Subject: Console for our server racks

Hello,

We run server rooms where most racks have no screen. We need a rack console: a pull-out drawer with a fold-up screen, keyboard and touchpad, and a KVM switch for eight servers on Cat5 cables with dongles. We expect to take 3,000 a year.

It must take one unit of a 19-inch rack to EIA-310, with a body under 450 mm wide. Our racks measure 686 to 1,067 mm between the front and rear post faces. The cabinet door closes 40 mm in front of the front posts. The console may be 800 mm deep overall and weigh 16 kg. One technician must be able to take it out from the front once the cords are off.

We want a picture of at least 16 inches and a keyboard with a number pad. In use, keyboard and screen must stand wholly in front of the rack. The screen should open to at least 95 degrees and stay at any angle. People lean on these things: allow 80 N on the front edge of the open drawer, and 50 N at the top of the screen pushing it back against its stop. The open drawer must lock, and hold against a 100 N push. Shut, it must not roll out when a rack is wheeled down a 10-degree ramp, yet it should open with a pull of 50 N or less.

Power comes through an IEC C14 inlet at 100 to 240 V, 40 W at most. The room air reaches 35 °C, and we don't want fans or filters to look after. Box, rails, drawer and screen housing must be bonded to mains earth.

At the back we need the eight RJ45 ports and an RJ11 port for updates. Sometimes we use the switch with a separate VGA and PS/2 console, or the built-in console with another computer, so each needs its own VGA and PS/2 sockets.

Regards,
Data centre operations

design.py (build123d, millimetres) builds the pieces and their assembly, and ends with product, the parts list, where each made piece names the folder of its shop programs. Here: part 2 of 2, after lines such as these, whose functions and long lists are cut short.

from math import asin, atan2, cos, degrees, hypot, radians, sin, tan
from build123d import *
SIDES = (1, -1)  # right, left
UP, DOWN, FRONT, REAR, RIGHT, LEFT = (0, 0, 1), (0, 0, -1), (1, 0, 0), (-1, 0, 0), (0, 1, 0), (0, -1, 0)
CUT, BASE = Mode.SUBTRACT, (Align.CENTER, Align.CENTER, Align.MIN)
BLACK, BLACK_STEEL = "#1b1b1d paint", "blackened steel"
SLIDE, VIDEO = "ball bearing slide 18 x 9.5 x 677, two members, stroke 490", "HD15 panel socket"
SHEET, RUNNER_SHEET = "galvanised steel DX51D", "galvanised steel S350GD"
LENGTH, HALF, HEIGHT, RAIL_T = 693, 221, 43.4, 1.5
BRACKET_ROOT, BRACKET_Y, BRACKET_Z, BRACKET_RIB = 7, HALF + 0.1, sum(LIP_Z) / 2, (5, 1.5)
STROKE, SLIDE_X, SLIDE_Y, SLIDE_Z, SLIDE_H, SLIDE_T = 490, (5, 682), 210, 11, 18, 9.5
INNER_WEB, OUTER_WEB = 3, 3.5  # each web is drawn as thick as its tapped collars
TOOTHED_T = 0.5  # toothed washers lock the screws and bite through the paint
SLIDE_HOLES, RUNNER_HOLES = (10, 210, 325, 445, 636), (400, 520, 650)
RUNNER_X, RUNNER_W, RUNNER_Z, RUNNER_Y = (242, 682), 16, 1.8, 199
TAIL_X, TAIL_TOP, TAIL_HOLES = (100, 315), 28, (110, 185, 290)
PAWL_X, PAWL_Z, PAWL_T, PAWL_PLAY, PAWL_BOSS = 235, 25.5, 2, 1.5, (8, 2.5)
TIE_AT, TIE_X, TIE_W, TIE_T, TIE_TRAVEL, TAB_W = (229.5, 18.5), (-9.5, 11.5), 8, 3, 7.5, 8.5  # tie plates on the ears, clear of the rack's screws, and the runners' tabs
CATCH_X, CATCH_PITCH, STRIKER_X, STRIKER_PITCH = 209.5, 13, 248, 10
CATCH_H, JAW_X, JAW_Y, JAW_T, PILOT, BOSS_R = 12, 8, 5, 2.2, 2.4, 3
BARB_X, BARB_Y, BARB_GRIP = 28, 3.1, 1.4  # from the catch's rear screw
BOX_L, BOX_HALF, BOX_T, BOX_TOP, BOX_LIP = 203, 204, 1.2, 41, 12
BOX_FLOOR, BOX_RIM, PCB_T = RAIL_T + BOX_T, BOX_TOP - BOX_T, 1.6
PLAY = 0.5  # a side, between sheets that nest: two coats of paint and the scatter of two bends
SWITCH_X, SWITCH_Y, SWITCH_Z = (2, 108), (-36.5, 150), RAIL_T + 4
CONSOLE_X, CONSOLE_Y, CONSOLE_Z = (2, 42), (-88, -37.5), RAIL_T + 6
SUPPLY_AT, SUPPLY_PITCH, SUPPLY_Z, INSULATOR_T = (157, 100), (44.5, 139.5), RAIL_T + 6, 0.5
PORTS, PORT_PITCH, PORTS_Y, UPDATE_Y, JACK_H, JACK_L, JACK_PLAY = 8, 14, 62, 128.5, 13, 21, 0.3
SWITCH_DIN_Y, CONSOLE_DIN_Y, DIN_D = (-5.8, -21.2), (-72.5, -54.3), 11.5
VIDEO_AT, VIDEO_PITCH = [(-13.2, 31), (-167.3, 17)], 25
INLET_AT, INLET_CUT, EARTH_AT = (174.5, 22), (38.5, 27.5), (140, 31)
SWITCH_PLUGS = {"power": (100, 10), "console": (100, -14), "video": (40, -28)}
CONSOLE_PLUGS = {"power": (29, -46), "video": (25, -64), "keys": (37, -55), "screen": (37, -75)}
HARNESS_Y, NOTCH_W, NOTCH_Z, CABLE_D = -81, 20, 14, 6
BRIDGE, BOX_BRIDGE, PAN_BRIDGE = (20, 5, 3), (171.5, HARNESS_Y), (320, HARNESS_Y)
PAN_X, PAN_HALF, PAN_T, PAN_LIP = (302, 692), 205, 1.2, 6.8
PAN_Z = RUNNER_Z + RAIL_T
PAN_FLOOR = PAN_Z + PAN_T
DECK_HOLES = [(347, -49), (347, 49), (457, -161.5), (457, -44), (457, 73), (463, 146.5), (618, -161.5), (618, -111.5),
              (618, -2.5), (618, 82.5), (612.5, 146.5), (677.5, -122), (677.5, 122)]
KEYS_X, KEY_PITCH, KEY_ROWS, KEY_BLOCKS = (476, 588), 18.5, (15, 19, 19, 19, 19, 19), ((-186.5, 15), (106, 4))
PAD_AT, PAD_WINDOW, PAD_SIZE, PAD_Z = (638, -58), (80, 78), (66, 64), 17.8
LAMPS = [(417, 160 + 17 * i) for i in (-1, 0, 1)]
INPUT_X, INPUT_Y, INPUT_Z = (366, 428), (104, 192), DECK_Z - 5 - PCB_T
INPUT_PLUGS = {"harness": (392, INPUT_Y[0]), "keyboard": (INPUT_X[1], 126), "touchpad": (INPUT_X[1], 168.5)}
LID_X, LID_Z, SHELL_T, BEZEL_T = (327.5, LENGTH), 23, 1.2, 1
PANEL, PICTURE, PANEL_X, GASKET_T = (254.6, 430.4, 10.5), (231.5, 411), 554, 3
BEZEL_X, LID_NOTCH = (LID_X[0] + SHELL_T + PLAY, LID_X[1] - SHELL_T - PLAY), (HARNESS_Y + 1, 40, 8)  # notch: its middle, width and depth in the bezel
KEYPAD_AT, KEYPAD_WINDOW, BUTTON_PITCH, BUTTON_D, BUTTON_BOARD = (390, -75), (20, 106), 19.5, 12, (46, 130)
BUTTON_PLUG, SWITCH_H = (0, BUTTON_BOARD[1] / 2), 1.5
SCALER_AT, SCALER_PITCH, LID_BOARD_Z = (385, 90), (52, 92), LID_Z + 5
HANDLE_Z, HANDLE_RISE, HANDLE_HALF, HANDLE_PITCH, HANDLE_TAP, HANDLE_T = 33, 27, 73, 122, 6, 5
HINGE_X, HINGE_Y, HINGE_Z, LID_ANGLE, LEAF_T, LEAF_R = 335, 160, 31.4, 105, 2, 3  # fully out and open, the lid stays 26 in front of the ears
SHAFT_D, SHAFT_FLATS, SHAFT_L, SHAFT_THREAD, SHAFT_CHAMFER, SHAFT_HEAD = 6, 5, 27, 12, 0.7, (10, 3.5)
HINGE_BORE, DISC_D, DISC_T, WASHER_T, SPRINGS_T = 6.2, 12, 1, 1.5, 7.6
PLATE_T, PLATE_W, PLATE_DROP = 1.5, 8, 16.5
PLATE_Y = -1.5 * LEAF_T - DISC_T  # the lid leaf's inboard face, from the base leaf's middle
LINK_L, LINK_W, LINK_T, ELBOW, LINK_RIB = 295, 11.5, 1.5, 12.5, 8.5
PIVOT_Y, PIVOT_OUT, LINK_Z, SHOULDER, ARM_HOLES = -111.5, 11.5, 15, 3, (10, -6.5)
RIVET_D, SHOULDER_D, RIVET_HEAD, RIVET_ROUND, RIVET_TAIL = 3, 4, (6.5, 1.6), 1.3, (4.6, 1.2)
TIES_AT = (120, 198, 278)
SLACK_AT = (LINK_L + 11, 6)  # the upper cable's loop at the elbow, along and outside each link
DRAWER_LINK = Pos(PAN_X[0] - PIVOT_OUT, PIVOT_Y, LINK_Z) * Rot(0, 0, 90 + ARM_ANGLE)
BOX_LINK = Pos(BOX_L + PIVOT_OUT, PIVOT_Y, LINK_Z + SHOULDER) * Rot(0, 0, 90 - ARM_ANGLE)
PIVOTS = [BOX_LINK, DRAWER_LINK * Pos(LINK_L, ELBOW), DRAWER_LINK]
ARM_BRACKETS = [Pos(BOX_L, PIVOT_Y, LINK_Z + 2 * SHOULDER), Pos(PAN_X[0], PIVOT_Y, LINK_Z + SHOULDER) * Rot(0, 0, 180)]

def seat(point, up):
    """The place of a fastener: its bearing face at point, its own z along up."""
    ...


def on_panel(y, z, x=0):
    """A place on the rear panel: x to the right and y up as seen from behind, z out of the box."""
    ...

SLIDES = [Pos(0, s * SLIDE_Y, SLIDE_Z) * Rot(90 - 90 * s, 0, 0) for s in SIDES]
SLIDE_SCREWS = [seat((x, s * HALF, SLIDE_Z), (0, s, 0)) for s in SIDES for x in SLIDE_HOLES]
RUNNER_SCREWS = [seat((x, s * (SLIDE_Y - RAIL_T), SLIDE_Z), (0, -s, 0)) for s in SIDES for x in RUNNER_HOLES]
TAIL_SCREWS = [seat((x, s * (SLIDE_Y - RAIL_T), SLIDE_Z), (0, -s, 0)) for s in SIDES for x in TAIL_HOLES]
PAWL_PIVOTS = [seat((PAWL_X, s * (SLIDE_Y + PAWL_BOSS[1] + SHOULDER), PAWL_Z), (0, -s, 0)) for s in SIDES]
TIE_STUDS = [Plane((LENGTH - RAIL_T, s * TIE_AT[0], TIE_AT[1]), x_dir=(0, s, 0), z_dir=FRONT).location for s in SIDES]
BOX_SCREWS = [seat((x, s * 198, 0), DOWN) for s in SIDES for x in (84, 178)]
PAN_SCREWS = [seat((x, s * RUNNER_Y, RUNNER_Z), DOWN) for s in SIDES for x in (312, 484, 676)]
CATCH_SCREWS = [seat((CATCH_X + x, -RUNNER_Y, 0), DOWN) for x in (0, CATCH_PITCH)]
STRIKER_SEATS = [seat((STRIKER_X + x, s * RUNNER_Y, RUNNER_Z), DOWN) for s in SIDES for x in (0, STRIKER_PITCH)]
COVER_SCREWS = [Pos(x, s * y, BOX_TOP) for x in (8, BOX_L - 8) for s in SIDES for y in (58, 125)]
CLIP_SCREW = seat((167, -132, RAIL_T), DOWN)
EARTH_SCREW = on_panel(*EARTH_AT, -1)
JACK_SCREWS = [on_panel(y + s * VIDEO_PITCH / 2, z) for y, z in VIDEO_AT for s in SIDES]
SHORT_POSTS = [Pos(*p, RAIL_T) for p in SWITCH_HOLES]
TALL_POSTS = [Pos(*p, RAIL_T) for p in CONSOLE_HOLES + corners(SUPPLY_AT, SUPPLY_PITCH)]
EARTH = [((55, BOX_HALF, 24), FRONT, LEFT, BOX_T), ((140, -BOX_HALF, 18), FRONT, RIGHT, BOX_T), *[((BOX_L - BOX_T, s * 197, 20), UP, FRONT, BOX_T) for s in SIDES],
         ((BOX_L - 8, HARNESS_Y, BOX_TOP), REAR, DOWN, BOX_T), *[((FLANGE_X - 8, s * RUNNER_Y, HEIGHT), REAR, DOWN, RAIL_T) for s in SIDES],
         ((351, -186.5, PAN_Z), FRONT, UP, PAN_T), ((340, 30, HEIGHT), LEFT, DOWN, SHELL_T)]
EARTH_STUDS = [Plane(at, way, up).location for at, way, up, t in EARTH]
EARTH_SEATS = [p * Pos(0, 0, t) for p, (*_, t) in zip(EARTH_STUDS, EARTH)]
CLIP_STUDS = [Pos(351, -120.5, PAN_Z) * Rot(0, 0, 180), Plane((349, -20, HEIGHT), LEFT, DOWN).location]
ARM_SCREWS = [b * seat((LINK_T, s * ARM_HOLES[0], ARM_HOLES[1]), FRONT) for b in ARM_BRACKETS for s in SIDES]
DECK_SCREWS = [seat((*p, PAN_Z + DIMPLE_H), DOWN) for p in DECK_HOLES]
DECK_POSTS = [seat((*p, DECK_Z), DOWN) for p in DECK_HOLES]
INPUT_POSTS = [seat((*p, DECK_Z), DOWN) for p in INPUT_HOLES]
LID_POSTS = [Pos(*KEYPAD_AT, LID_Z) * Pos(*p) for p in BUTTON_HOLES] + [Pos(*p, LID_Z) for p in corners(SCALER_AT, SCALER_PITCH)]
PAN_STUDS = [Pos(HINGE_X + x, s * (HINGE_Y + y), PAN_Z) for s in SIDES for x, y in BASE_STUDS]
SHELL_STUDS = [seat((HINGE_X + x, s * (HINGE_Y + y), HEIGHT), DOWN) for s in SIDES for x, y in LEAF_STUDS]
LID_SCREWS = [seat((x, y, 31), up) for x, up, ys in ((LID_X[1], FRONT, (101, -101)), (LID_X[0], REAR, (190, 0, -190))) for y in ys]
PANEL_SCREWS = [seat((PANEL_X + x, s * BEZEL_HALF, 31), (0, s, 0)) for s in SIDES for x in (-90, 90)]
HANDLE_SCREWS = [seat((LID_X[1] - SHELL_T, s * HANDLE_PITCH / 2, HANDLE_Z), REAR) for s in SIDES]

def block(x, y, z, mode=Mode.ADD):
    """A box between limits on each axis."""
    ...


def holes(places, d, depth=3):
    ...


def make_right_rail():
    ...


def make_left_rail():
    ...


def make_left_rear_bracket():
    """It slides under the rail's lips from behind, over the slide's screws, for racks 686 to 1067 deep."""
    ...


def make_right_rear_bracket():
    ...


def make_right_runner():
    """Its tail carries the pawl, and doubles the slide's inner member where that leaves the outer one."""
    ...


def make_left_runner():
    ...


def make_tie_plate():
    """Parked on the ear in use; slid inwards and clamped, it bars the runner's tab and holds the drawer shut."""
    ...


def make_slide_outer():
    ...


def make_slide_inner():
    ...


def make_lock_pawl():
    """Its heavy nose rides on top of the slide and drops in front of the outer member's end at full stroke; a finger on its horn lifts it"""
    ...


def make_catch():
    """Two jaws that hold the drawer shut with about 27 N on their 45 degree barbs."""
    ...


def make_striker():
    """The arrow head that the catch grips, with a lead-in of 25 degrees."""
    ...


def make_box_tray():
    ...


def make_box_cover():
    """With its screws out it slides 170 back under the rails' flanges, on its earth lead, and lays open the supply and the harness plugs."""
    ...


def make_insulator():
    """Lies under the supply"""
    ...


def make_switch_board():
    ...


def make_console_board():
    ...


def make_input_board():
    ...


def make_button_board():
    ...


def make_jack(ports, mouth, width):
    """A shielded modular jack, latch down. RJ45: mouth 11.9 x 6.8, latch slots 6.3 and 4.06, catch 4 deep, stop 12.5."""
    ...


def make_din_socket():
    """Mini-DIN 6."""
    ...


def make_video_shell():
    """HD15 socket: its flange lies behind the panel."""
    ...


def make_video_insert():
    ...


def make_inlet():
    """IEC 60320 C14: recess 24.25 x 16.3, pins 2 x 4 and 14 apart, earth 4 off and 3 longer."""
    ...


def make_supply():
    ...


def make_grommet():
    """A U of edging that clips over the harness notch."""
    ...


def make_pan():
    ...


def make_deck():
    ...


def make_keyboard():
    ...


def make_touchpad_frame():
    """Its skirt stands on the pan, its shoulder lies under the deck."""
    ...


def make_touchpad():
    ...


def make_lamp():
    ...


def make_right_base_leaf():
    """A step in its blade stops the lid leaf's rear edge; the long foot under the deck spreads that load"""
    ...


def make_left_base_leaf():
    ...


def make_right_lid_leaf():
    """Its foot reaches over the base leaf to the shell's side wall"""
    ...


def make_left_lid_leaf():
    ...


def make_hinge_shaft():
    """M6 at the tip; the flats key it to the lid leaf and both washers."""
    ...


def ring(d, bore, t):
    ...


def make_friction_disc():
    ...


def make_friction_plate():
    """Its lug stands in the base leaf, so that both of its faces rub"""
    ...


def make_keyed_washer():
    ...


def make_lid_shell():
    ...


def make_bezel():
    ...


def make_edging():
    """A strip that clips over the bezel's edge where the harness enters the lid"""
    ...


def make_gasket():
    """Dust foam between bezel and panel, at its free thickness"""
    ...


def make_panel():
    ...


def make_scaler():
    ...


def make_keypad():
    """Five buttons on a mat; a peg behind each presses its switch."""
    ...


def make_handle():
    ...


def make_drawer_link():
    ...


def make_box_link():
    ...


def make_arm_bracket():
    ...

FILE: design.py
def make_pivot_rivet(tail=RIVET_TAIL):
    """The shoulder keeps the lower piece free; the tail is set over the upper one."""
    with BuildPart() as rivet:
        Cylinder(RIVET_HEAD[0] / 2, RIVET_HEAD[1], align=(Align.CENTER, Align.CENTER, Align.MAX))
        fillet(rivet.edges().sort_by(Axis.Z)[0], RIVET_ROUND)
        Cylinder(SHOULDER_D / 2, SHOULDER, align=BASE)
        Cylinder(RIVET_D / 2, SHOULDER + LINK_T, align=BASE)
        with Locations((0, 0, SHOULDER + LINK_T)):
            Cylinder(tail[0] / 2, tail[1], align=BASE)
    return rivet.part


def make_tie(wide, high, foot):
    """A cable tie drawn round a strip of width foot and the cables on it."""
    half = [(foot / 2, -high / 2), (foot / 2 + 0.1, 1.3 - high / 2), (wide / 2, 3 - high / 2), (wide / 2, high / 2)]
    with BuildPart() as tie:
        with BuildSketch(Plane.YZ) as loop:
            Polygon(*half, *[(-y, z) for y, z in half[::-1]], align=None)
            inside = fillet(loop.vertices().group_by(Axis.Y)[-1], 3)
            offset(amount=1, kind=Kind.INTERSECTION)
            add(inside, mode=CUT)
        extrude(amount=1.5, both=True)
        block((-2.2, 2.2), (-wide / 2 - 4, -wide / 2), (-2, 2.5))
    return tie.part


# Standard parts

def turned(*profile, socket=None):
    """A part revolved from (radius, z) points; socket is the (kind, size, depth) of a screw's drive."""
    top = max(z for r, z in profile)
    with BuildPart() as part:
        with BuildSketch(Plane.XZ):
            Polygon(*profile, align=None)
        revolve(axis=Axis.Z)
        if socket:
            kind, size, depth = socket
            with BuildSketch(Plane.XY.offset(top)):
                if kind == "hex":
                    RegularPolygon(size / 2, 6, major_radius=False)
                else:
                    Rectangle(size, size / 4)
                    Rectangle(size / 4, size)
            extrude(amount=-depth, mode=CUT)
    return part.part


def shank(d, length):
    return (0, -length), (0.38 * d, -length), (d / 2, 0.12 * d - length)


def button_screw(length):
    return turned(*shank(3, length), (1.5, 0), (2.85, 0), (2.85, 0.3), (2.3, 1.05), (1.3, 1.65), (0, 1.65), socket=("hex", 2, 1.1))


def flat_screw(length):
    return turned(*shank(3, length), (1.5, -1.2), (2.7, 0), (0, 0), socket=("cross", 2.8, 1))


# Self-clinching studs and standoffs are drawn without the heads that sink into the sheet
def stud(d, length):
    return turned((0, 0), (d / 2, 0), (d / 2, length - 0.12 * d), (0.38 * d, length), (0, length))


def blind_post(d, length, depth):
    return turned((0, 0), (d / 2, 0), (d / 2, length), (1.5, length), (1.5, length - depth), (0, length - depth))


def nut(d, flats, high, collar=0):
    with BuildPart() as part:
        with BuildSketch():
            RegularPolygon(flats / 2, 6, major_radius=False)
        extrude(amount=high)
        Cylinder(0.45 * flats, high + collar, align=BASE)
        Hole(d / 2)
    return part.part


def hex_post(flats, high, bore, depth):
    """A hexagon on an M3 x 5 stud."""
    with BuildPart() as post:
        with BuildSketch():
            RegularPolygon(flats / 2, 6, major_radius=False)
        extrude(amount=high)
        holes([Pos(0, 0, high)], bore, depth)
        Cylinder(1.5, 5, align=(Align.CENTER, Align.CENTER, Align.MAX))
    return post.part


def make_lug():
    with BuildPart() as lug:
        add(ring(8, 4.3, 0.8))
        block((3, 8), (-2, 2), (0, 0.8))
        block((8, 14), (-2, 2), (0, 3.4))
    return lug.part


def make_clip():
    """A nylon P-clip."""
    with BuildPart() as clip:
        block((-4, 4), (-4, 9), (0, 2))
        with BuildSketch(Plane.YZ):
            with Locations((9, 4)):
                Circle(4)
        extrude(amount=4, both=True)
        holes([seat((0, 9, 4), FRONT)], CABLE_D, 4)
        holes([Pos()], 3.4)
    return clip.part


def raised(places, by):
    return [p * Pos(0, 0, by) for p in places]


def in_stack(y):
    """Places on both hinge axes, y outboard of the base leaf's middle, z pointing inboard."""
    return [Plane((HINGE_X, s * (HINGE_Y + y), HINGE_Z), x_dir=FRONT, z_dir=(0, -s, 0)).location for s in SIDES]


if __name__ == "__main__":
    # Machine screws that have no toothed washer or lock nut carry a thread-locking patch
    m3x5, m3x6, flat5, flat8 = button_screw(5), button_screw(6), flat_screw(5), flat_screw(8)
    m4_lock_nut, m4x10 = nut(4, 7, 3.2, 1.8), stud(4, 10)
    # Four greased faces a hinge at 1900 N give 5.4 N m, and the lid needs 3.5; the springs are pressed by 0.66, so 0.1 of wear costs an eighth.
    springs = ring(DISC_D, 6.2, SPRINGS_T)  # twelve cones as one ring
    din, shell, insert, short_blind = make_din_socket(), make_video_shell(), make_video_insert(), blind_post(4.2, 5, 4.2)
    rivet = turned((0, -6.8), (1.7, -6.3), (2.6, -5), (1.5, -5), (1.5, 0), (2.6, 0), (1.7, 1.3), (0, 1.8))
    earth_screw = turned(*shank(4, 6), (2, 0), (4, 0), (4, 1.4), (2.45, 3.1), (0, 3.1), socket=("cross", 4.2, 2))
    switch_top, console_top, gap = SWITCH_Z + PCB_T, CONSOLE_Z + PCB_T, LEAF_T / 2 + DISC_T
    dins = [on_panel(y, z + JACK_H / 2) for ys, z in ((SWITCH_DIN_Y, switch_top), (CONSOLE_DIN_Y, console_top)) for y in ys]
    videos = [on_panel(*p, BOX_T) for p in VIDEO_AT]
    hinges = [Pos(HINGE_X, s * HINGE_Y, HINGE_Z) for s in SIDES]
    plate_face = PLATE_Y - PLATE_T
    clips = [Pos(CLIP_SCREW.position) * Pos(0, 0, BOX_T) * Rot(0, 0, 180), *raised(CLIP_STUDS, PAN_T)]
    link_ties = [p * Pos(x, s * 0.25, 7) * Rot(0, 0, 90 - 90 * s) for p, s in ((BOX_LINK, -1), (DRAWER_LINK, 1)) for x in TIES_AT]
    assembly = Compound(children=[
        make_right_rail(),  # Right rail-1
        make_left_rail(),  # Left rail-1
        Pos(600, -400, -BRACKET_Y) * Rot(90, 0, 0) * make_left_rear_bracket(),  # Left rear bracket-1
        Pos(600, -500, -BRACKET_Y) * Rot(-90, 0, 0) * make_right_rear_bracket(),  # Right rear bracket-1
        *(SLIDES * make_slide_outer()),  # Slide outer
        *(SLIDES * make_slide_inner()),  # Slide inner
        *([Pos((p * Pos(0, 0, 0.1 + PAWL_T / 2)).position) for p in PAWL_PIVOTS] * make_lock_pawl()),  # Lock pawl
        make_right_runner(),  # Right runner-1
        make_left_runner(),  # Left runner-1
        *(TIE_STUDS * m4x10),  # Tie stud
        *(raised(TIE_STUDS, RAIL_T) * make_tie_plate()),  # Tie plate
        *(raised(TIE_STUDS, RAIL_T + TIE_T) * m4_lock_nut),  # Tie nut
        *(raised(RUNNER_SCREWS, TOOTHED_T) * m3x5),  # Runner screw
        *(TAIL_SCREWS * flat5),  # Tail screw

        *(raised(SLIDE_SCREWS, TOOTHED_T) * m3x5),  # Slide screw
        *((RUNNER_SCREWS + SLIDE_SCREWS + HANDLE_SCREWS) * ring(6, 3.2, TOOTHED_T)),  # Lock washer
        Pos(CATCH_X, -RUNNER_Y, RAIL_T) * make_catch(),  # Catch-1
        Pos(STRIKER_X, -RUNNER_Y, PAN_Z) * make_striker(),  # Striker-1
        *((CATCH_SCREWS + STRIKER_SEATS[2:]) * flat8),  # Catch screw
        make_box_tray(),  # Box tray-1
        make_box_cover(),  # Box cover-1
        *(BOX_SCREWS * flat5),  # Box screw
        *(COVER_SCREWS * flat5),  # Cover screw
        *(SHORT_POSTS * ring(4.2, 3, 4)),  # Short standoff
        *(TALL_POSTS * ring(4.2, 3, 6)),  # Tall standoff
        *((raised(SHORT_POSTS[3:], 4 + PCB_T) + raised(TALL_POSTS, 6 + PCB_T)) * m3x5),  # Board screw
        *(raised(SHORT_POSTS[:3], 4 + PCB_T) * hex_post(5.5, 32, 3, 6)),  # Cover post
        Pos(0, 0, SWITCH_Z) * make_switch_board(),  # Switch board-1
        Pos(0, 0, CONSOLE_Z) * make_console_board(),  # Console board-1

        Pos(-0.5, PORTS_Y, switch_top) * make_jack(PORTS, 11.9, 116),  # Server jack-1
        Pos(-0.5, UPDATE_Y, switch_top) * make_jack(1, 9.9, 13.6),  # Update jack-1
        *(dins[0::2] * din),  # Keyboard socket
        *(dins[1::2] * din),  # Mouse socket
        *(videos * shell),  # Video socket
        videos[0] * insert,  # Blue insert-1
        videos[1] * insert,  # Black insert-1
        *(JACK_SCREWS * hex_post(4.8, 4.8, 2.8, 4.8)),  # Jack screw
        on_panel(*INLET_AT) * make_inlet(),  # Mains inlet-1
        EARTH_SCREW * earth_screw,  # Earth screw-1
        on_panel(*EARTH_AT) * ring(12, 4.3, 1),  # Earth washer-1
        *(EARTH_STUDS * m4x10),  # Earth stud
        *(EARTH_SEATS * ring(8, 4.3, TOOTHED_T)),  # Toothed washer
        *(raised(EARTH_SEATS, TOOTHED_T) * make_lug()),  # Earth lug
        *(raised(EARTH_SEATS, TOOTHED_T + 0.8) * nut(4, 7, 3.2)),  # Earth nut
        Pos(*SUPPLY_AT, BOX_FLOOR) * make_insulator(),  # Insulator-1
        Pos(*SUPPLY_AT, SUPPLY_Z) * make_supply(),  # Power supply-1
        CLIP_SCREW * flat8,  # Clip screw-1
        *(CLIP_STUDS * stud(3, 8)),  # Clip stud
        *(clips * make_clip()),  # Cable clip
        *(raised(clips, 2) * nut(3, 5.5, 2.4, 1.6)),  # Clip nut
        *([Pos(x, HARNESS_Y, NOTCH_Z) for x in (BOX_L - BOX_T / 2, PAN_X[0] + PAN_T / 2)] * make_grommet()),  # Grommet
        *([Pos(*p, z + BRIDGE[2] + 4) for p, z in ((BOX_BRIDGE, RAIL_T), (PAN_BRIDGE, PAN_Z))] * make_tie(2 * CABLE_D, 8, BRIDGE[1])),  # Anchor tie
        make_pan(),  # Pan-1
        *(PAN_SCREWS * flat5),  # Pan screw
        make_deck(),  # Deck-1
        *(DECK_POSTS * blind_post(5.4, 14, 8)),  # Deck standoff
        *(DECK_SCREWS * m3x6),  # Deck screw
        make_keyboard(),  # Keyboard-1
        Pos(*PAD_AT, PAN_FLOOR) * make_touchpad_frame(),  # Touchpad frame-1
        Pos(*PAD_AT, PAD_Z) * make_touchpad(),  # Touchpad-1
        Pos(0, 0, INPUT_Z) * make_input_board(),  # Input board-1
        *([Pos(*p, INPUT_Z + PCB_T) for p in LAMPS] * make_lamp()),  # Lock lamp
        *(INPUT_POSTS * short_blind),  # Input standoff
        *(raised(INPUT_POSTS, 5 + PCB_T) * m3x5),  # Input screw
        hinges[0] * make_right_base_leaf(),  # Right base leaf-1
        hinges[1] * make_left_base_leaf(),  # Left base leaf-1
        hinges[0] * make_right_lid_leaf(),  # Right lid leaf-1
        hinges[1] * make_left_lid_leaf(),  # Left lid leaf-1
        *([p * Rot(180, 0, 0) for p in in_stack(gap + WASHER_T)] * make_hinge_shaft()),  # Hinge shaft
        *((in_stack(gap) + in_stack(-LEAF_T / 2)) * make_friction_disc()),  # Friction disc
        *([p * Rot(0, 0, 90 - 90 * s) * Pos(0, plate_face) for p, s in zip(hinges, SIDES)] * make_friction_plate()),  # Friction plate
        *((in_stack(gap + WASHER_T) + in_stack(plate_face)) * make_keyed_washer()),  # Keyed washer
        *(in_stack(plate_face - WASHER_T) * springs),  # Disc spring
        *(in_stack(plate_face - WASHER_T - SPRINGS_T) * nut(6, 10, 5.2, 1.8)),  # Lock nut
        *(PAN_STUDS * m4x10),  # Pan stud
        *(raised(PAN_STUDS, PAN_T + LEAF_T) * m4_lock_nut),  # Pan nut
        *(SHELL_STUDS * m4x10),  # Shell stud
        *(raised(SHELL_STUDS, SHELL_T + LEAF_T) * m4_lock_nut),  # Shell nut
        make_lid_shell(),  # Lid shell-1
        make_bezel(),  # Bezel-1
        Pos(BEZEL_X[0] + LID_NOTCH[2], LID_NOTCH[0], LID_Z) * make_edging(),  # Edging-1
        *(LID_SCREWS * flat5),  # Lid screw
        Pos(LID_X[1], 0, HANDLE_Z) * make_handle(),  # Handle-1
        *(raised(HANDLE_SCREWS, TOOTHED_T) * m3x6),  # Handle screw
        Pos(PANEL_X, 0, LID_Z + BEZEL_T) * make_gasket(),  # Gasket-1
        make_panel(),  # LCD panel-1
        *(raised(PANEL_SCREWS, 0.2) * flat5),  # Panel screw
        Pos(*KEYPAD_AT, LID_Z + BEZEL_T) * make_keypad(),  # Keypad-1
        Pos(*KEYPAD_AT, LID_BOARD_Z + PCB_T) * Rot(0, 180, 0) * make_button_board(),  # Button board-1
        Pos(*SCALER_AT, LID_BOARD_Z) * make_scaler(),  # Scaler-1
        *(LID_POSTS * short_blind),  # Lid standoff
        *(raised(LID_POSTS, 5 + PCB_T) * m3x5),  # Lid board screw
        *([Pos(679, s * 195, LID_Z) for s in SIDES] * turned((0, -3), (3.35, -3), (4, 0), (0, 0))),  # Bumper
        BOX_LINK * make_box_link(),  # Box link-1
        DRAWER_LINK * make_drawer_link(),  # Drawer link-1
        *(ARM_BRACKETS * make_arm_bracket()),  # Arm bracket
        *(ARM_SCREWS * flat5),  # Arm screw
        *((PIVOTS + PAWL_PIVOTS) * make_pivot_rivet()),  # Pivot rivet
        *((raised(PIVOTS, LINK_T) + raised(PAWL_PIVOTS, SHOULDER - 0.8)) * ring(9, 4.3, 0.8)),  # Pivot washer
        *(raised(PIVOTS, LINK_T + 0.9) * ring(9, 4.3, 0.5)),  # Wave washer
        *(link_ties * make_tie(LINK_W + 0.9, 14, LINK_W + 0.5)),  # Link tie
    ])

    def each(name, count, start=0):
        return [f"{name}-{i + 1}" for i in range(start, count)]

    def put(copies, way, travel=30):
        return {"put": [copies] if isinstance(copies, str) else copies, "from": way, "travel": travel}

    def halves(name, count, way, travel=30):
        """The right-hand copies come from way, the left-hand ones from its mirror image."""
        return [put(each(name, count // 2), way, travel), put(each(name, count, count // 2), (way[0], -way[1], way[2]), travel)]

    def group(name, first, *steps):
        return {"group": name, "steps": [{"put": [first] if isinstance(first, str) else first}, *steps]}

    def made(name, material, finish, **more):
        return {name: {"folder": name.lower().replace(" ", "_"), "material": material, "finish": finish, **more}}

    def bought(names, what, finish=None, **more):
        return {name: {"bought": what, **({"finish": finish} if finish else {}), **more} for name in names.split(", ")}

    def thread(male, start, end, pitch=0.5):
        return {"male": male, "d": 3, "pitch": pitch, "from": start, "to": end}

    def flat(names, length, finish=BLACK_STEEL, pitch=0.5):
        kind = "undercut countersunk screw, head 5.4 x 1.2, M3" if pitch > 0 else "undercut countersunk thread-forming screw 3"
        return bought(names, f"{kind}x{length}", finish, material="steel", threads=[thread(True, (0, 0, -1.2), (0, 0, -length), pitch)])

    def blind(names, length, depth):
        return bought(names, f"blind self-clinching standoff M3x{length}", BLACK, material="steel", threads=[thread(False, (0, 0, length), (0, 0, length - depth))])

    def point(place, *offset):
        return list((place * Pos(*offset)).position)

    def wire(d, finish, *stations):
        return {"d": d, "finish": finish, "through": [[body, list(at), way] for body, at, way in stations]}

    def switch_plug(name, way, dy=0):
        return "frame", point(Pos(*SWITCH_PLUGS[name], switch_top), 0, dy, 0), way

    def console_plug(name, way, dy=0):
        return "frame", point(Pos(*CONSOLE_PLUGS[name], console_top), 0, dy, 0), way

    def input_plug(name, way):
        return "drawer", (*INPUT_PLUGS[name], INPUT_Z + PCB_T + 0.5), way

    def harness(k):
        """One of the two braided cables over the arm; they slide in the link ties. The second lies on the first, takes the tighter end loops and has its slack at the elbow."""
        y, z, loop = HARNESS_Y + (k - 0.5) * CABLE_D, LINK_T + (k + 0.5) * CABLE_D, 5 * k
        along = lambda p, s: list(Vector(point(p, s, 0, 0)) - p.position)
        out = [("box link", point(BOX_LINK, x, v, z), along(BOX_LINK, 1)) for x, v in ((64, loop - 23), (TIES_AT[0], 0), (158, 5 - loop), (TIES_AT[1], 0), (TIES_AT[2], 0))]
        back = [("drawer link", point(DRAWER_LINK, x, v, z), along(DRAWER_LINK, -1))
                for x, v in ((TIES_AT[2], 0), (232, 18 * k - 18), (TIES_AT[1], 0), (152, loop - 5), (TIES_AT[0], 0), (64, 31 - 18 * k))]
        tight = [("drawer link", point(DRAWER_LINK, LINK_L + 9, ELBOW, z + SHOULDER + 1), FRONT)]
        wide = [("box link", point(BOX_LINK, *SLACK_AT, z), along(BOX_LINK, 1)), ("drawer link", point(DRAWER_LINK, SLACK_AT[0], -SLACK_AT[1], z + SHOULDER), along(DRAWER_LINK, -1))]
        return [("frame", (BOX_BRIDGE[0], y, 8.7), FRONT), ("frame", (BOX_L, y, NOTCH_Z + 5), (1, 0, 0.6)), *out, *(wide if k else tight), *back,
                ("drawer", (PAN_X[0], y, NOTCH_Z + 5), (1, 0, -0.4)), ("drawer", (PAN_BRIDGE[0], y, 10.5), FRONT)]

    def earthed(i, travel=30):
        return [put(f"{name}-{i}", EARTH[i - 1][2], travel) for name in earthing]

    def hinge(i, side, way):
        inboard = (0, -way[1], 0)
        return group(f"{side.lower()} hinge", f"Hinge shaft-{i}", *[put(c, inboard) for c in (
            f"Keyed washer-{i}", f"Friction disc-{i}", f"{side} base leaf-1", f"Friction disc-{i + 2}", f"{side} lid leaf-1", f"Friction plate-{i}", f"Keyed washer-{i + 2}",
            f"Disc spring-{i}", f"Lock nut-{i}")])

    def rail(i, side, way):
        inboard, name = (0, -way[1], 0), side.lower()
        return [group(f"{name} runner", f"{side} runner-1", *[put(c, way) for c in (f"Pivot washer-{i + 3}", f"Lock pawl-{i}", f"Pivot rivet-{i + 3}")]),
                group(f"{name} rail", f"{side} rail-1", put(f"Earth stud-{i + 5}", UP), put(f"Tie stud-{i}", REAR), *earthed(i + 5, 15)),
                group(f"{name} side", [f"Slide outer-{i}", f"Slide inner-{i}"], put(f"@{name} runner", inboard),
                      *[put(each(c, 3 * i, 3 * i - 3), inboard) for c in ("Tail screw", "Lock washer", "Runner screw")],
                      {"put": [f"@{name} rail"], "path": [[0, 0, -0.2], [-20, 0, 0], [0, 40 * way[1], 0]]},
                      put(each("Lock washer", 5 * i + 6, 5 * i + 1), way), put(each("Slide screw", 5 * i, 5 * i - 5), way))]

    PAINTED = ("Right rail", "Left rail", "Right rear bracket", "Left rear bracket", "Right runner", "Left runner", "Box tray", "Box cover", "Pan", "Deck", "Lid shell", "Bezel")
    HINGE_STEEL = ("Right base leaf", "Left base leaf", "Right lid leaf", "Left lid leaf", "Hinge shaft", "Keyed washer")  # hard nickel on the rubbing faces
    pieces = {}

    for entry in (
        *[made(name, RUNNER_SHEET if "runner" in name else SHEET, BLACK) for name in PAINTED],
        *[made(name, "steel DC01", "zinc steel") for name in ("Box link", "Drawer link", "Arm bracket")],
        *[made(name, "steel C45", "nickel") for name in HINGE_STEEL],
        *[made(name, "FR4", "green plastic") for name in ("Switch board", "Console board", "Input board", "Button board")],
        made("Lock pawl", "steel C45", "zinc steel"), made("Tie plate", "steel C45", "zinc steel"),
        made("Catch", "acetal (POM)", "black plastic"), made("Striker", "acetal (POM)", "black plastic"),
        made("Touchpad frame", "ABS", "#222224 plastic"), made("Keypad", "silicone", "#3a3a3c plastic"),
        made("Insulator", "PC V0", "black plastic"), made("Gasket", "foam", "black foam"),
        made("Handle", "zinc", "nickel"), *[made(name, "phosphor bronze", "bronze") for name in ("Friction disc", "Friction plate")],
        made("Pivot rivet", "cold-heading steel C10C", "zinc steel", set=True),
        bought("Slide outer", SLIDE, BLACK_STEEL, material="steel", grams=330, threads=[thread(False, (x, SLIDE_T, 0), (x, SLIDE_T - OUTER_WEB, 0)) for x in SLIDE_HOLES]),
        bought("Slide inner", SLIDE, "zinc steel", material="steel", grams=240, threads=[thread(False, (x, 0, 0), (x, INNER_WEB, 0)) for x in TAIL_HOLES + RUNNER_HOLES]),
        bought("Runner screw, Slide screw", "ISO7380 M3x5", BLACK_STEEL),
        bought("Lock washer", "DIN6797 toothed washer 3.2", BLACK_STEEL, material="spring steel"),
        bought("Board screw, Input screw, Lid board screw", "ISO7380 M3x5"), bought("Deck screw, Handle screw", "ISO7380 M3x6", BLACK_STEEL),
        flat("Box screw, Cover screw, Tail screw, Pan screw, Lid screw, Panel screw", 5), flat("Arm screw", 5, "zinc steel"), flat("Clip screw", 8), flat("Catch screw", 8, "zinc steel", -1.1),
        bought("Short standoff", "STANDOFF M3x4", BLACK_STEEL), bought("Tall standoff", "STANDOFF M3x6", BLACK_STEEL),
        # Three posts keep the cover off the supply when it is leant on
        bought("Cover post", "hexagon spacer M3 x 32, male and female", "nickel", material="brass", threads=[thread(True, (0, 0, 0), (0, 0, -5))]),
        blind("Deck standoff", 14, 8), blind("Input standoff, Lid standoff", 5, 4.2),
        bought("Earth stud, Pan stud, Shell stud, Tie stud", "STUD M4x10", BLACK), bought("Clip stud", "STUD M3x8", BLACK),
        bought("Earth nut", "ISO4032 M4"), bought("Pan nut, Shell nut, Tie nut", "ISO10511 M4"), bought("Clip nut", "ISO10511 M3"), bought("Lock nut", "ISO7040 M6"),
        bought("Earth screw", "ISO7045 M4x6", "nickel"), bought("Earth washer", "ISO7093 large washer 4.3 x 12 x 1", "nickel", material="steel"),
        bought("Toothed washer", "DIN6797 toothed washer 4.3", "zinc steel", material="spring steel"),
        bought("Earth lug", "ring terminal M4", "tin", material="copper"), bought("Pivot washer", "NYLON M4"), bought("Wave washer", "DIN137 M4"),
        bought("Disc spring", "disc springs 12 x 6.2 x 0.6, three packs of four in series, 1900 N", BLACK_STEEL, material="spring steel"),
        bought("Server jack", "shielded RJ45 jack, 8 ports", "nickel", material="PBT-GF30 V0", grams=38, inside="black plastic"),
        bought("Update jack", "shielded RJ11 jack", "nickel", material="PBT-GF30 V0", grams=4, inside="black plastic"),
        bought("Keyboard socket", "mini-DIN 6 socket", "#8d8fd0 plastic", grams=4), bought("Mouse socket", "mini-DIN 6 socket", "#5fc0a0 plastic", grams=4),
        bought("Video socket", VIDEO, "nickel", material="steel", grams=6, threads=[thread(False, (s * VIDEO_PITCH / 2, 0, 0), (s * VIDEO_PITCH / 2, 0, -4)) for s in SIDES]),
        bought("Blue insert", VIDEO, "#2468c8 plastic", grams=2), bought("Black insert", VIDEO, "black plastic", grams=2),
        bought("Jack screw", "D-sub jack screw, M3 x 5 stud", "nickel", material="brass", threads=[thread(True, (0, 0, 0), (0, 0, -5))]),
        bought("Mains inlet", "IEC 60320 C14 inlet with rocker switch, 250 V 10 A, snap-in", "#26282c plastic", material="PA6 V0", grams=25),
        bought("Power supply", "open-frame power supply 100-240 V to 12 V 45 W, fused", "green plastic", grams=170),
        bought("Cable clip", "P-clip 6", "white plastic", material="PA6"), bought("Grommet", "clip-on grommet edging for 1.2 sheet", "black rubber", material="rubber EPDM"),
        bought("Edging", "clip-on grommet edging for 1 mm sheet", "black rubber", material="rubber EPDM"),
        *[bought(name, "cable tie 3 x 100", f"{colour} plastic", material="PA6", flexible=True) for name, colour in (("Anchor tie", "black"), ("Link tie", "white"))],
        bought("Bumper", "FOOT 8x3"),
        bought("Keyboard", "low-profile keyboard module with number pad, membrane 5 V", "#56565a plastic", material="ABS", grams=480),
        bought("Touchpad", "PS/2 touchpad with two buttons, 5 V", "#1a1a1c plastic", grams=12), bought("Lock lamp", "LED 3 mm green 2 V 5 mA", "green plastic", grams=0.2),
        bought("LCD panel", "LCD display module 18.5 in, 1366 x 768, LED backlight 12 V 14 W", "#303236 plastic", grams=1300,
               threads=[thread(False, point(p, 0, 0, -BEZEL_T - PLAY), point(p, 0, 0, -6.5)) for p in PANEL_SCREWS]),
        bought("Scaler", "LCD scaler board with backlight driver, VGA to LVDS, 12 V 3 W", "green plastic", grams=45),
    ):
        pieces |= entry
    pieces["Handle"]["threads"] = [thread(False, (0, s * HANDLE_PITCH / 2, 0), (HANDLE_TAP, s * HANDLE_PITCH / 2, 0)) for s in SIDES]

    pieces["Hinge shaft"]["threads"] = [{"male": True, "d": SHAFT_D, "pitch": 1, "from": (0, 0, -SHAFT_L), "to": (0, 0, SHAFT_THREAD - SHAFT_L)}]

    deck_posts, ties, earthing = len(DECK_HOLES), len(TIES_AT), ("Toothed washer", "Earth lug", "Earth nut")
    lid = ["Lid shell-1", "Bezel-1", "Edging-1", "Handle-1", "Gasket-1", "LCD panel-1", "Keypad-1", "Button board-1", "Scaler-1", "Right lid leaf-1", "Left lid leaf-1",
           "Clip stud-2", "Cable clip-3", "Clip nut-3", *[f"{name}-9" for name in ("Earth stud", *earthing)], *each("Lock washer", 18, 16),
           *[c for name, n in (("Hinge shaft", 2), ("Friction disc", 4), ("Keyed washer", 4), ("Disc spring", 2), ("Lock nut", 2), ("Shell stud", 6), ("Shell nut", 6), ("Lid screw", 5),
                               ("Handle screw", 2), ("Panel screw", 4), ("Lid standoff", 8), ("Lid board screw", 8), ("Bumper", 2)) for c in each(name, n)]]
    drawer = ["Pan-1", "Deck-1", "Right runner-1", "Left runner-1", "Striker-1", "Catch screw-3", "Catch screw-4", "Keyboard-1", "Touchpad frame-1", "Touchpad-1", "Input board-1",
              "Right base leaf-1", "Left base leaf-1", "Clip stud-1", "Arm screw-3", "Arm screw-4",
              *[f"{name}-2" for name in ("Cable clip", "Clip nut", "Grommet", "Anchor tie", "Arm bracket")],
              *[f"{name}-8" for name in ("Earth stud", *earthing)], *each("Pivot rivet", 5, 2), *each("Pivot washer", 5, 2), "Wave washer-3",
              *[c for name, n in (("Slide inner", 2), ("Friction plate", 2), ("Tail screw", 6), ("Runner screw", 6), ("Lock washer", 6), ("Pan screw", 6), ("Deck standoff", deck_posts),
                                  ("Deck screw", deck_posts), ("Lock lamp", 3), ("Input standoff", 4), ("Input screw", 4), ("Pan stud", 6), ("Pan nut", 6)) for c in each(name, n)]]
    # Studs and standoffs are clinched before the sheets are coated; their heads are painted over, and their threads and the earth seats are masked.
    clinched = {"Box tray-1": each("Short standoff", 5) + each("Tall standoff", 8) + each("Earth stud", 4), "Box cover-1": ["Earth stud-5"],
                "Right rail-1": ["Earth stud-6", "Tie stud-1"], "Left rail-1": ["Earth stud-7", "Tie stud-2"], "Pan-1": each("Pan stud", 6) + ["Earth stud-8", "Clip stud-1"],
                "Deck-1": each("Deck standoff", deck_posts) + each("Input standoff", 4), "Lid shell-1": each("Shell stud", 6) + ["Earth stud-9", "Clip stud-2"],
                "Bezel-1": each("Lid standoff", 8)}
    soldered = {"Switch board-1": ["Server jack-1", "Update jack-1", "Keyboard socket-1", "Mouse socket-1"], "Console board-1": ["Keyboard socket-2", "Mouse socket-2"],
                "Input board-1": each("Lock lamp", 3)}
    # The screen cable lies in a loop under the deck, rises into the lid along the hinge's axis and is only twisted, between two clips, as the lid opens.
    box_clip, pan_clip, lid_clip = [Vector(point(p, 0, 9, 4)) for p in clips]
    bend = 4 * CABLE_D
    to_bridge = ("frame", box_clip + (-bend - 4, bend + 4, 0), RIGHT)
    in_loop = [("drawer", pan_clip + (0, 2 * bend, 0), FRONT), ("drawer", pan_clip + (bend, bend, 0), LEFT)]
    into_lid = [("drawer", pan_clip, REAR), ("drawer", pan_clip + (-bend, bend, 5), (0, 1, 0.3)), ("drawer", (HINGE_X - 1.5, LID_NOTCH[0] + 8, HINGE_Z - 3.5), (0.2, 1, 0.4)), ("lid", lid_clip, RIGHT)]
    over_rib = (pan_clip.X + bend + 3, -HINGE_Y, 15.5)
    lid_open, hinges_open = [{"aside": dict.fromkeys(copies, (0, 0, z))} for copies, z in ((lid, 150), (["Right base leaf-1", "Left base leaf-1", *each("Friction plate", 2)], -60))]
    terminal = lambda x, y, way=FRONT: ("frame", point(on_panel(*INLET_AT), x, y, -31), way)
    lug = lambda body, i, way: (body, point(EARTH_SEATS[i - 1], 14, 0, 2.2), way)

    product = {
        "name": "1U rack console with LCD and 8-port KVM switch", "yearly": 3000, "pieces": pieces,
        "bodies": {"frame": ["Right rail-1"], "drawer": drawer, "lid": lid, "box link": ["Box link-1", "Pivot rivet-2", "Pivot washer-2", "Wave washer-2", *each("Link tie", ties)],
                   "drawer link": ["Drawer link-1", *each("Link tie", 2 * ties, ties)], "pawl 1": ["Lock pawl-1"], "pawl 2": ["Lock pawl-2"]},
        "joins": [*[[c, sheet, "press"] for sheet, copies in clinched.items() for c in copies],  # clinched: the sheet flows into a groove under each head
                  *[[c, board, "solder"] for board, copies in soldered.items() for c in copies],
                  # Insulator, touchpad, gasket and bumpers are self-adhesive.
                  *[[c, on, "glue"] for c, on in (("Insulator-1", "Box tray-1"), ("Touchpad-1", "Touchpad frame-1"), ("Gasket-1", "Bezel-1"), ("Bumper-1", "Bezel-1"), ("Bumper-2", "Bezel-1"))],
                  *[[f"Pivot rivet-{i + 1}", on, "stake"] for i, on in enumerate(("Arm bracket-1", "Box link-1", "Arm bracket-2", "Right runner-1", "Left runner-1"))],
                  *[[c, "Box link-1" if i < ties else "Drawer link-1", "tie"] for i, c in enumerate(each("Link tie", 2 * ties))],
                  ["Grommet-1", "Box tray-1", "clamp"], ["Grommet-2", "Pan-1", "clamp"], ["Edging-1", "Bezel-1", "clamp"], ["Mains inlet-1", "Box tray-1", "snap"],
                  ["Anchor tie-1", "Box tray-1", "tie"], ["Anchor tie-2", "Pan-1", "tie"]],
        "joints": [{"name": "drawer", "type": "slide", "on": "frame", "moves": "drawer", "at": [0, 0, SLIDE_Z], "axis": FRONT, "range": [0, STROKE], "holds_by": ["Catch-1", "Striker-1"]},
                   {"name": "lid", "type": "hinge", "on": "drawer", "moves": "lid", "at": [HINGE_X, 0, HINGE_Z], "axis": LEFT, "range": [0, LID_ANGLE],
                    "holds_by": ["Friction disc-1", "Right base leaf-1"]},
                   *[{"name": f"lock {i}", "type": "hinge", "on": "drawer", "moves": f"pawl {i}", "at": point(p, 0, 0, 0), "axis": RIGHT, "range": [-2.7, 5.5]} for i, p in enumerate(PAWL_PIVOTS, 1)],
                   {"name": "arm", "type": "hinge", "on": "frame", "moves": "box link", "at": point(PIVOTS[0], 0, 0, 0), "axis": UP},
                   {"name": "elbow", "type": "hinge", "on": "box link", "moves": "drawer link", "at": point(PIVOTS[1], 0, 0, 0), "axis": UP}],
        "loops": [{"between": ["drawer link", "drawer"], "at": point(PIVOTS[2], 0, 0, 0), "axis": UP}],
        "stops": [*[{"joint": "drawer", "at": at, "between": ["Slide inner-1", "Slide outer-1"]} for at in (0, STROKE)],
                  {"joint": "lid", "at": 0, "between": ["Bumper-1", "Deck-1"]}, {"joint": "lid", "at": LID_ANGLE, "between": ["Right lid leaf-1", "Right base leaf-1"]}],
        "limbs": [*[{"name": f"jaw {i + 1}", "of": "Catch-1", "box": [[JAW_X + 1.5, min(s * BARB_Y, s * 9), -1], [35, max(s * BARB_Y, s * 9), CATCH_H + 1]],
                     "at": [CATCH_X + JAW_X + 1.5, s * (JAW_Y + JAW_T / 2) - RUNNER_Y, RAIL_T + CATCH_H / 2], "axis": [0, 0, s], "range": [0, 4.5]} for i, s in enumerate(SIDES)],
                  *[{"name": f"button {i + 3}", "of": "Keypad-1", "box": [[-9, i * BUTTON_PITCH - 8, -2], [9, i * BUTTON_PITCH + 8, 3]],
                     "at": [KEYPAD_AT[0] - 9, KEYPAD_AT[1] + i * BUTTON_PITCH, LID_Z + BEZEL_T], "axis": LEFT, "range": [0, 3.5]} for i in range(-2, 3)]],
        "followers": [*[{"joint": f"lock {i}", "between": [f"Lock pawl-{i}", f"Slide outer-{i}"], "toward": -1} for i in (1, 2)],
                      *[{"joint": f"jaw {i}", "between": [f"jaw {i}", "Striker-1"], "toward": -1} for i in (1, 2)]],
        "cables": [
            wire(CABLE_D, "black fabric", console_plug("keys", UP), ("frame", (120, HARNESS_Y + 3, 12), FRONT), *harness(1),
                 ("drawer", (INPUT_PLUGS["harness"][0], -30, 8.5), RIGHT), input_plug("harness", RIGHT)),
            wire(CABLE_D, "black fabric", console_plug("screen", UP), ("frame", (75, -115, 24), (1, -1, 0)), ("frame", box_clip + (0, -2 * bend, 0), FRONT),
                 ("frame", box_clip + (bend, -bend, 0), RIGHT), ("frame", box_clip, REAR), to_bridge, *harness(0), *in_loop, *into_lid, ("lid", (SCALER_AT[0], SCALER_AT[1] - 49, 33), RIGHT)),
            # Mains: the live core passes the switch, and the supply carries the fuse.
            wire(2.4, "brown plastic", terminal(-7.7, 7), terminal(9.3, 5, REAR)),
            *[wire(2.4, colour, terminal(*at), ("frame", (SUPPLY_AT[0] + dx, SUPPLY_AT[1] + 72, SUPPLY_Z + 8), LEFT))
              for colour, at, dx in (("brown plastic", (9.3, -5), -4), ("blue plastic", (-7.7, -7), 4))],
            wire(2.4, "green plastic", terminal(-11.7, 0), lug("frame", 1, REAR)),
            # Cover and rails are bonded by leads of their own, drawer and lid by a core inside the screen cable's sleeve.
            wire(2.4, "green plastic", lug("frame", 2, FRONT), ("frame", (130, -175, 25), REAR), ("frame", (80, -160, 30), RIGHT), lug("frame", 5, FRONT)),
            *[wire(2.4, "green plastic", lug("frame", i, UP), lug("frame", i + 3, FRONT)) for i in (3, 4)],
            wire(2, "green plastic", lug("frame", 2, FRONT), to_bridge, *harness(0), *in_loop, ("drawer", over_rib, LEFT), lug("drawer", 8, REAR)),
            wire(2, "green plastic", lug("drawer", 8, FRONT), ("drawer", over_rib, RIGHT), *into_lid, lug("lid", 9, RIGHT)),
            *[wire(2, colour, ("frame", (SUPPLY_AT[0] + dx, SUPPLY_AT[1] - 68, SUPPLY_Z + 12), UP), switch_plug("power", DOWN, dx)) for colour, dx in (("red plastic", 1), ("black plastic", -1))],
            *[wire(2, colour, switch_plug("console", UP, dy), console_plug("power", DOWN, dy)) for colour, dy in (("red plastic", -1), ("black plastic", 1))],
            wire(4, "grey plastic", ("frame", point(videos[0], 0, 0, -5.8), FRONT), switch_plug("video", DOWN)),
            wire(4, "grey plastic", ("frame", point(videos[1], 0, 0, -5.8), FRONT), console_plug("video", DOWN)),
            wire(2, "grey plastic", ("lid", (SCALER_AT[0] - 10, SCALER_AT[1] - 49, 33), LEFT), ("lid", point(Pos(*KEYPAD_AT, LID_BOARD_Z), *BUTTON_PLUG, -1), LEFT)),
            wire(4, "grey plastic", ("lid", (SCALER_AT[0] + 28, SCALER_AT[1], 33), FRONT), ("lid", (PANEL_X - PANEL[0] / 2, SCALER_AT[1], 33), FRONT)),
            wire(2, "white plastic", input_plug("keyboard", FRONT), ("drawer", (KEYS_X[0] - 5, INPUT_PLUGS["keyboard"][1], 12), FRONT)),
            wire(2, "white plastic", input_plug("touchpad", FRONT), *[("drawer", (x, 195, 16), FRONT) for x in (KEYS_X[0] - 10, KEYS_X[1] + 10)],
                 *[("drawer", (PAD_AT[0], y, PAN_FLOOR + 1.5), LEFT) for y in (140, PAD_AT[1] + PAD_WINDOW[1] / 2)], ("drawer", (*PAD_AT, PAD_Z), UP))],
        "order": [
            group("switch", "Switch board-1", put(soldered["Switch board-1"], UP)), group("console", "Console board-1", put(soldered["Console board-1"], UP)),
            {"put": ["Box tray-1"]}, put(clinched["Box tray-1"][:-4], DOWN), *halves("Earth stud", 2, RIGHT), put(each("Earth stud", 4, 2), REAR), *earthed(1), *earthed(2),
            put("Insulator-1", UP, 50), put("Power supply-1", UP, 50), *[{"put": [g], "path": [[BOX_LIP + 2, 0, 0], [0, 0, 50]]} for g in ("@switch", "@console")],
            put(each("Board screw", 10) + each("Cover post", 3), UP, 50), put("Mains inlet-1", REAR, 40), put("Earth washer-1", REAR), put("Earth screw-1", REAR),
            *[{"put": [f"Video socket-{i}", f"{colour} insert-1"], "path": [[BOX_LIP + 6, 0, 0], [0, 0, 40]]} for i, colour in ((1, "Blue"), (2, "Black"))], put(each("Jack screw", 4), REAR),
            put("Clip screw-1", DOWN), put("Cable clip-1", UP, 50), put("Clip nut-1", UP, 50), put("Grommet-1", UP, 50), {"put": ["Anchor tie-1"], "in_place": "tied"},
            group("cover", "Box cover-1", put("Earth stud-5", UP), *earthed(5)), put("@cover", UP), put(each("Cover screw", 8), UP),
            *rail(1, "Right", RIGHT), *rail(2, "Left", LEFT), put("@right side", RIGHT, 50), put("@left side", LEFT, 50), put(each("Box screw", 4), DOWN), *earthed(3, 15), *earthed(4, 15),
            put("Catch-1", RIGHT, 40), {"put": ["Striker-1"], "path": [[0, 0, CATCH_H], [0, 40, 0]]}, put(each("Catch screw", 4), DOWN),
            hinge(1, "Right", RIGHT), hinge(2, "Left", LEFT),
            group("screen", "Bezel-1", put(clinched["Bezel-1"], DOWN), put("Gasket-1", UP), put("LCD panel-1", UP), *halves("Panel screw", 4, RIGHT), put("Keypad-1", UP),
                  put(["Button board-1", "Scaler-1"], UP), put(each("Lid board screw", 8), UP), put(each("Bumper", 2), DOWN), put("Edging-1", REAR)),
            group("lid", "Lid shell-1", put(clinched["Lid shell-1"], UP), put("Handle-1", FRONT), put(each("Lock washer", 18, 16), REAR), put(each("Handle screw", 2), REAR),
                  *earthed(9), put("Cable clip-3", DOWN), put("Clip nut-3", DOWN), put(["@right hinge", "@left hinge"], DOWN, 50),
                  put(each("Shell nut", 6), DOWN), {"put": ["@screen"], "path": [[0, 0, -15], [400, 0, 0]]} | hinges_open, put(each("Lid screw", 2), FRONT), put(each("Lid screw", 5, 2), REAR)),
            group("input", "Input board-1", put(soldered["Input board-1"], UP)),
            group("deck", "Deck-1", put(clinched["Deck-1"], UP), put("@input", DOWN), put(each("Input screw", 4), DOWN)),
            group("drawer", "Pan-1", put(clinched["Pan-1"], DOWN), *earthed(8), *[put(f"{name}-2", UP) for name in ("Cable clip", "Clip nut", "Grommet")],
                  {"put": ["Anchor tie-2"], "in_place": "tied"}, put(["Keyboard-1", "Touchpad frame-1"], UP), put("Touchpad-1", UP), put("@lid", UP, 50),
                  put(each("Pan nut", 6), UP) | lid_open, {"put": ["@deck"], "path": [[0, 0, 6.5], [1.5, 0, 0], [0, 0, 40]]} | lid_open, put(each("Deck screw", deck_posts), DOWN)),
            put("@drawer", UP, 60), put(each("Pan screw", 6), DOWN), put(each("Tie plate", 2), FRONT), put(each("Tie nut", 2), FRONT),
            group("arm", "Drawer link-1", *[put(each(name, 3, 1), UP) for name in ("Pivot washer", "Wave washer")], put("Box link-1", UP),
                  put("Pivot washer-1", UP), put("Wave washer-1", UP), put(each("Arm bracket", 2), UP),
                  put(each("Pivot rivet", 3), DOWN)),
            put("@arm", DOWN, 40), put(each("Arm screw", 2), FRONT, 10), put(each("Arm screw", 4, 2), REAR, 10), {"put": each("Link tie", 2 * ties), "in_place": "tied"},
            put(["Right rear bracket-1", "Left rear bracket-1"], UP)],
        "show": [{"move": {"drawer": STROKE}, "seconds": 1.5}, {"move": {"lid": LID_ANGLE - 5}, "seconds": 1.5}, {"move": {"button 5": 3.5}, "seconds": 0.3},
                 {"light": True, "seconds": 0.2}, {"move": {"button 5": 0}, "seconds": 1},
                 {"move": {"lid": 0}, "seconds": 1}, {"move": {"drawer": 0}, "seconds": 1}],
        "carries": [{"on": ["Deck-1"], "newtons": 100}],
        "stands": False, "mounted": ["Right rail-1", "Left rail-1"], "beside": ["Right rear bracket-1", "Left rear bracket-1"],
        "spec": {"size": [722.4, 482.6, 43.4], "grams": 14075, "volts": 230, "watts": 30,
                 "mates": [["Right rail-1", "rack 19 1U"], ["Server jack-1", "RJ45 jack"], ["Mains inlet-1", "C14"]],
                 "swap": {"pull": FRONT, "grip": "Handle-1", "tools": True}},  # with the tie plates set and the rack's four front screws out, the console draws forward off the rear brackets
    }
